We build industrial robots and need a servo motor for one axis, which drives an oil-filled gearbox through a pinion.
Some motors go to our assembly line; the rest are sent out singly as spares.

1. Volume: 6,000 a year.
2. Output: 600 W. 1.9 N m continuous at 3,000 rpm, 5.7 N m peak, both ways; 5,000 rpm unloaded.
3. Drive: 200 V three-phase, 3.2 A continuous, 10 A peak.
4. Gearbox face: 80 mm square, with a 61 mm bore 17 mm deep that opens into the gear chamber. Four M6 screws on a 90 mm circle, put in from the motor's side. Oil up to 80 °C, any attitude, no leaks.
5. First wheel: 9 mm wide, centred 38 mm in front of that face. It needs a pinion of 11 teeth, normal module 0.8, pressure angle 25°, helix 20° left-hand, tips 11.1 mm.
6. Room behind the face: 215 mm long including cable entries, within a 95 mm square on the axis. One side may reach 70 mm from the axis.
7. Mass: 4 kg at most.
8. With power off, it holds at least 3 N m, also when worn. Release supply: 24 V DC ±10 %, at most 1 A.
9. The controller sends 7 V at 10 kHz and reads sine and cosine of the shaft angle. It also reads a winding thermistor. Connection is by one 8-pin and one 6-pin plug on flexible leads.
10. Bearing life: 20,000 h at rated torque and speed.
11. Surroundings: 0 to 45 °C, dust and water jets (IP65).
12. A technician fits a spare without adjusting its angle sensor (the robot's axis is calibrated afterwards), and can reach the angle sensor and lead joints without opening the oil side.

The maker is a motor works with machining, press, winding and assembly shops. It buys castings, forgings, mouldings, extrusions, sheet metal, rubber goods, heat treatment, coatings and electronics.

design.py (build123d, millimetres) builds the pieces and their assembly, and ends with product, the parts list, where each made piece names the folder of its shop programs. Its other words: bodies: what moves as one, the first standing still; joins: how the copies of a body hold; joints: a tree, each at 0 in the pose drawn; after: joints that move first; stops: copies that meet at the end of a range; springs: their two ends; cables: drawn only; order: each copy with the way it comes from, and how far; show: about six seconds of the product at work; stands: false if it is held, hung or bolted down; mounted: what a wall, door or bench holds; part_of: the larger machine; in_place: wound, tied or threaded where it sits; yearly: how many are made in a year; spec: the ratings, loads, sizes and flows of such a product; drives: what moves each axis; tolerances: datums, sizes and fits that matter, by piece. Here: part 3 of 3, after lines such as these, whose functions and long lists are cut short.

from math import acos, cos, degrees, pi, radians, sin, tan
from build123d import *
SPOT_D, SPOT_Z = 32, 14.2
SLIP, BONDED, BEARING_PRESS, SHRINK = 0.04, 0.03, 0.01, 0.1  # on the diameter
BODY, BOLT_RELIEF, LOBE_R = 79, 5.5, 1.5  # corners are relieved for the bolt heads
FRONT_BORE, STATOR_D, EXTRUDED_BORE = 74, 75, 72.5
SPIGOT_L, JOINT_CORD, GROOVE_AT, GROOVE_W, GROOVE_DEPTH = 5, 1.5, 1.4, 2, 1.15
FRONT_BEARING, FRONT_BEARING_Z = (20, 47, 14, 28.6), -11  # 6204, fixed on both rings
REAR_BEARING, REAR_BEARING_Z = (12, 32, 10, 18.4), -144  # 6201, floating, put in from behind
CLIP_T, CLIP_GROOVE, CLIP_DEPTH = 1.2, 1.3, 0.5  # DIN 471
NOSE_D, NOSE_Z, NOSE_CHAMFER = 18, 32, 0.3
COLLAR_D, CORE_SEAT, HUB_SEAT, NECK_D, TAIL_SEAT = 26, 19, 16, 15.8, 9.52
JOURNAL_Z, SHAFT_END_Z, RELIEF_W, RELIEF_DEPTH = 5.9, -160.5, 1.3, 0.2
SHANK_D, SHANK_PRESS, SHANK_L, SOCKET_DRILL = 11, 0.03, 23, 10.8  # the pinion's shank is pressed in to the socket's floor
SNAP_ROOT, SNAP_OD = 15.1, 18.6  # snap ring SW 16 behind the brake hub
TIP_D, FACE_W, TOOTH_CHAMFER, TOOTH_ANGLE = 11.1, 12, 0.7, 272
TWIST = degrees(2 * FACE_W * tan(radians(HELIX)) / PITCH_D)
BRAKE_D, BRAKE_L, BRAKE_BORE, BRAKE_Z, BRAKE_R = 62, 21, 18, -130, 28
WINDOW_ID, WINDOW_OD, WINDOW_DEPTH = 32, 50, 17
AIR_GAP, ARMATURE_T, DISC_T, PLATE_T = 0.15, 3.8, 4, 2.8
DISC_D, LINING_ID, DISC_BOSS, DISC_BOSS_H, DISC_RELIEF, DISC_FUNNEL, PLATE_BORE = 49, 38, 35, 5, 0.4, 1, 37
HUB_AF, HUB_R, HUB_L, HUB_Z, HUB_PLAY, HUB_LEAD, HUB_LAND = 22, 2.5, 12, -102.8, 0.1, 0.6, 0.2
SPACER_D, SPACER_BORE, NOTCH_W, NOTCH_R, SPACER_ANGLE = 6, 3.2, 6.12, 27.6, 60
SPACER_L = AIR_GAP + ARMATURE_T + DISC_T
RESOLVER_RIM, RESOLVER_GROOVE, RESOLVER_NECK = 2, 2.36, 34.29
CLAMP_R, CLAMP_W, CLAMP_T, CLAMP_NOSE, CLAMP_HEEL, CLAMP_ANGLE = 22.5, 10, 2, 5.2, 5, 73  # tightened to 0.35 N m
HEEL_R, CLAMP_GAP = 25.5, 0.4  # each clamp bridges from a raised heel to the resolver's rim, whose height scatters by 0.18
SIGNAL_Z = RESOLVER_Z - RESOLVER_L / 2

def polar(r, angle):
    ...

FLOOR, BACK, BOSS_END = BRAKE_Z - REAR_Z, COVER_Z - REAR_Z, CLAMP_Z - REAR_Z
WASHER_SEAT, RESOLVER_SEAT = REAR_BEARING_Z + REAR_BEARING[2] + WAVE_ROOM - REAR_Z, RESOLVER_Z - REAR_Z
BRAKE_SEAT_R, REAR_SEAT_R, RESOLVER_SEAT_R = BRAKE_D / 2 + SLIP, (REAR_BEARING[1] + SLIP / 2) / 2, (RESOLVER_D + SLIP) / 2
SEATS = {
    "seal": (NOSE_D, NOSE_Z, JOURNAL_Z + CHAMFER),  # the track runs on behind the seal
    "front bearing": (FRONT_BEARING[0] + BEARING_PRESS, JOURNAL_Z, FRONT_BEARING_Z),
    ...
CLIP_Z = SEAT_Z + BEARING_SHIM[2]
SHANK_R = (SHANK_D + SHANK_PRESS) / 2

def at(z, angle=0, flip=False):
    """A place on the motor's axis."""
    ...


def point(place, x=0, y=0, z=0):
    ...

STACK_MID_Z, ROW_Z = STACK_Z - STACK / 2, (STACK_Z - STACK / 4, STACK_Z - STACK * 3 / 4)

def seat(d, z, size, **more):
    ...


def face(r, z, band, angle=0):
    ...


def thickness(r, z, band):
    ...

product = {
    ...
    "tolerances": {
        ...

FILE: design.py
        "Rear shield": {"general": "ISO 2768-mK", "datums": [[BODY / 2 - 1, 0, 0], [(STATOR_D - SLIP) / 2, 0, GROOVE_AT / 2]], "features": [
            seat(STATOR_D - SLIP, GROOVE_AT / 2, "h7"), seat(2 * REAR_SEAT_R, WASHER_SEAT - REAR_BEARING[2] / 2, "JS7", position=0.025, ra=0.8),
            seat(2 * RESOLVER_SEAT_R, RESOLVER_SEAT - RESOLVER_RIM, "H7", position=0.03), face(BRAKE_R - 5, FLOOR, 0.05), face(REAR_SEAT_R - 2, WASHER_SEAT, 0.05),
            face(RESOLVER_SEAT_R - 1, RESOLVER_SEAT, 0.025), face(HEEL_R + 0.8, BOSS_END, 0.025, CLAMP_ANGLE)]},
        "Shaft": {"general": "ISO 2768-mK", "datums": [[COLLAR_D / 2 - 1.5, 0, FRONT_BEARING_Z], [SEATS["front bearing"][0] / 2, 0, FRONT_BEARING_Z / 2]], "features": [
            seat(SEATS["front bearing"][0], FRONT_BEARING_Z / 2, "h5", ra=0.4), seat(SEATS["rear bearing"][0], REAR_BEARING_Z + 4, "h5", position=0.015, ra=0.4),
            seat(NOSE_D, SPOT_Z, "h8", position=0.02, ra=0.4), seat(SHANK_D, NOSE_Z - SHANK_L / 2, "JS5", position=0.015),
            seat(-SEATS["cores"][0], STACK_MID_Z, "h6", position=0.02), seat(-SEATS["hub"][0], HUB_Z + HUB_L / 2, "h6", position=0.02),
            seat(SEATS["resolver"][0], SIGNAL_Z, "h6", position=0.02),
            face(FRONT_BEARING[0] / 2 - CLIP_DEPTH / 2, CLIP_Z + CLIP_T, 0.05), face(HUB_SEAT / 2 + 0.5, HUB_Z + HUB_L, 0.05, 180),
            face(SNAP_ROOT / 2 + 0.2, HUB_Z - CLIP_GROOVE - 0.1, 0.05), face(REAR_BEARING[0] / 2 + 1, REAR_BEARING_Z + REAR_BEARING[2], 0.05),
            face(TAIL_SEAT / 2 + 0.3, SEATS["resolver"][1], 0.1), face(TAIL_SEAT / 2 - 1.2, SHAFT_END_Z, 0.1)]},
        "Pinion": {"general": "ISO 2768-mK", "datums": [[SHANK_R - 2, 0, -SHANK_L], [SHANK_R, 0, 6 - SHANK_L]], "features": [
            seat(2 * SHANK_R, 6 - SHANK_L, "js5", ra=0.4), {"at": [*polar(TIP_D / 2, TWIST / 2), FACE_W / 2], "size": "h9", "position": 0.025}]},  # the teeth run as true as their tips
        "Rotor core": {"general": "ISO 2768-mK", "features": [seat(-CORE_SEAT, 0, "H7")]},
        "Brake hub": {"general": "ISO 2768-mK", "datums": [[-HUB_SEAT / 2 - 2, 0, HUB_L]], "features": [seat(-HUB_SEAT, HUB_L / 2, "H7"), face(HUB_SEAT / 2 + 2, 0, 0.1, 180)]},
        "Brake body": thickness(WINDOW_ID / 2 - 3, BRAKE_L, 0.05),
        # These three set the brake's air gap within 0.04
        "Brake spacer": thickness(SPACER_D / 2 - 0.7, SPACER_L, 0.015),
        "Brake armature": thickness(WINDOW_OD / 2 - 2, ARMATURE_T, 0.01),
        "Friction disc": thickness((DISC_D + LINING_ID) / 4, DISC_T, 0.015),
    },
    "spec": {
        "grams": 3000,
        "volts": 200, "watts": 600, "rpm": 3000,
        "mates": [["Front shield-1", "PCD 90"]],
        "loads": [{"on": "Pinion-1", "newtons": 1400, "way": [1, 0, 0], "at": point(at(NOSE_Z + FACE_W / 2))}, {"joint": "rotor", "newton_metres": 5.7}],
    },
}
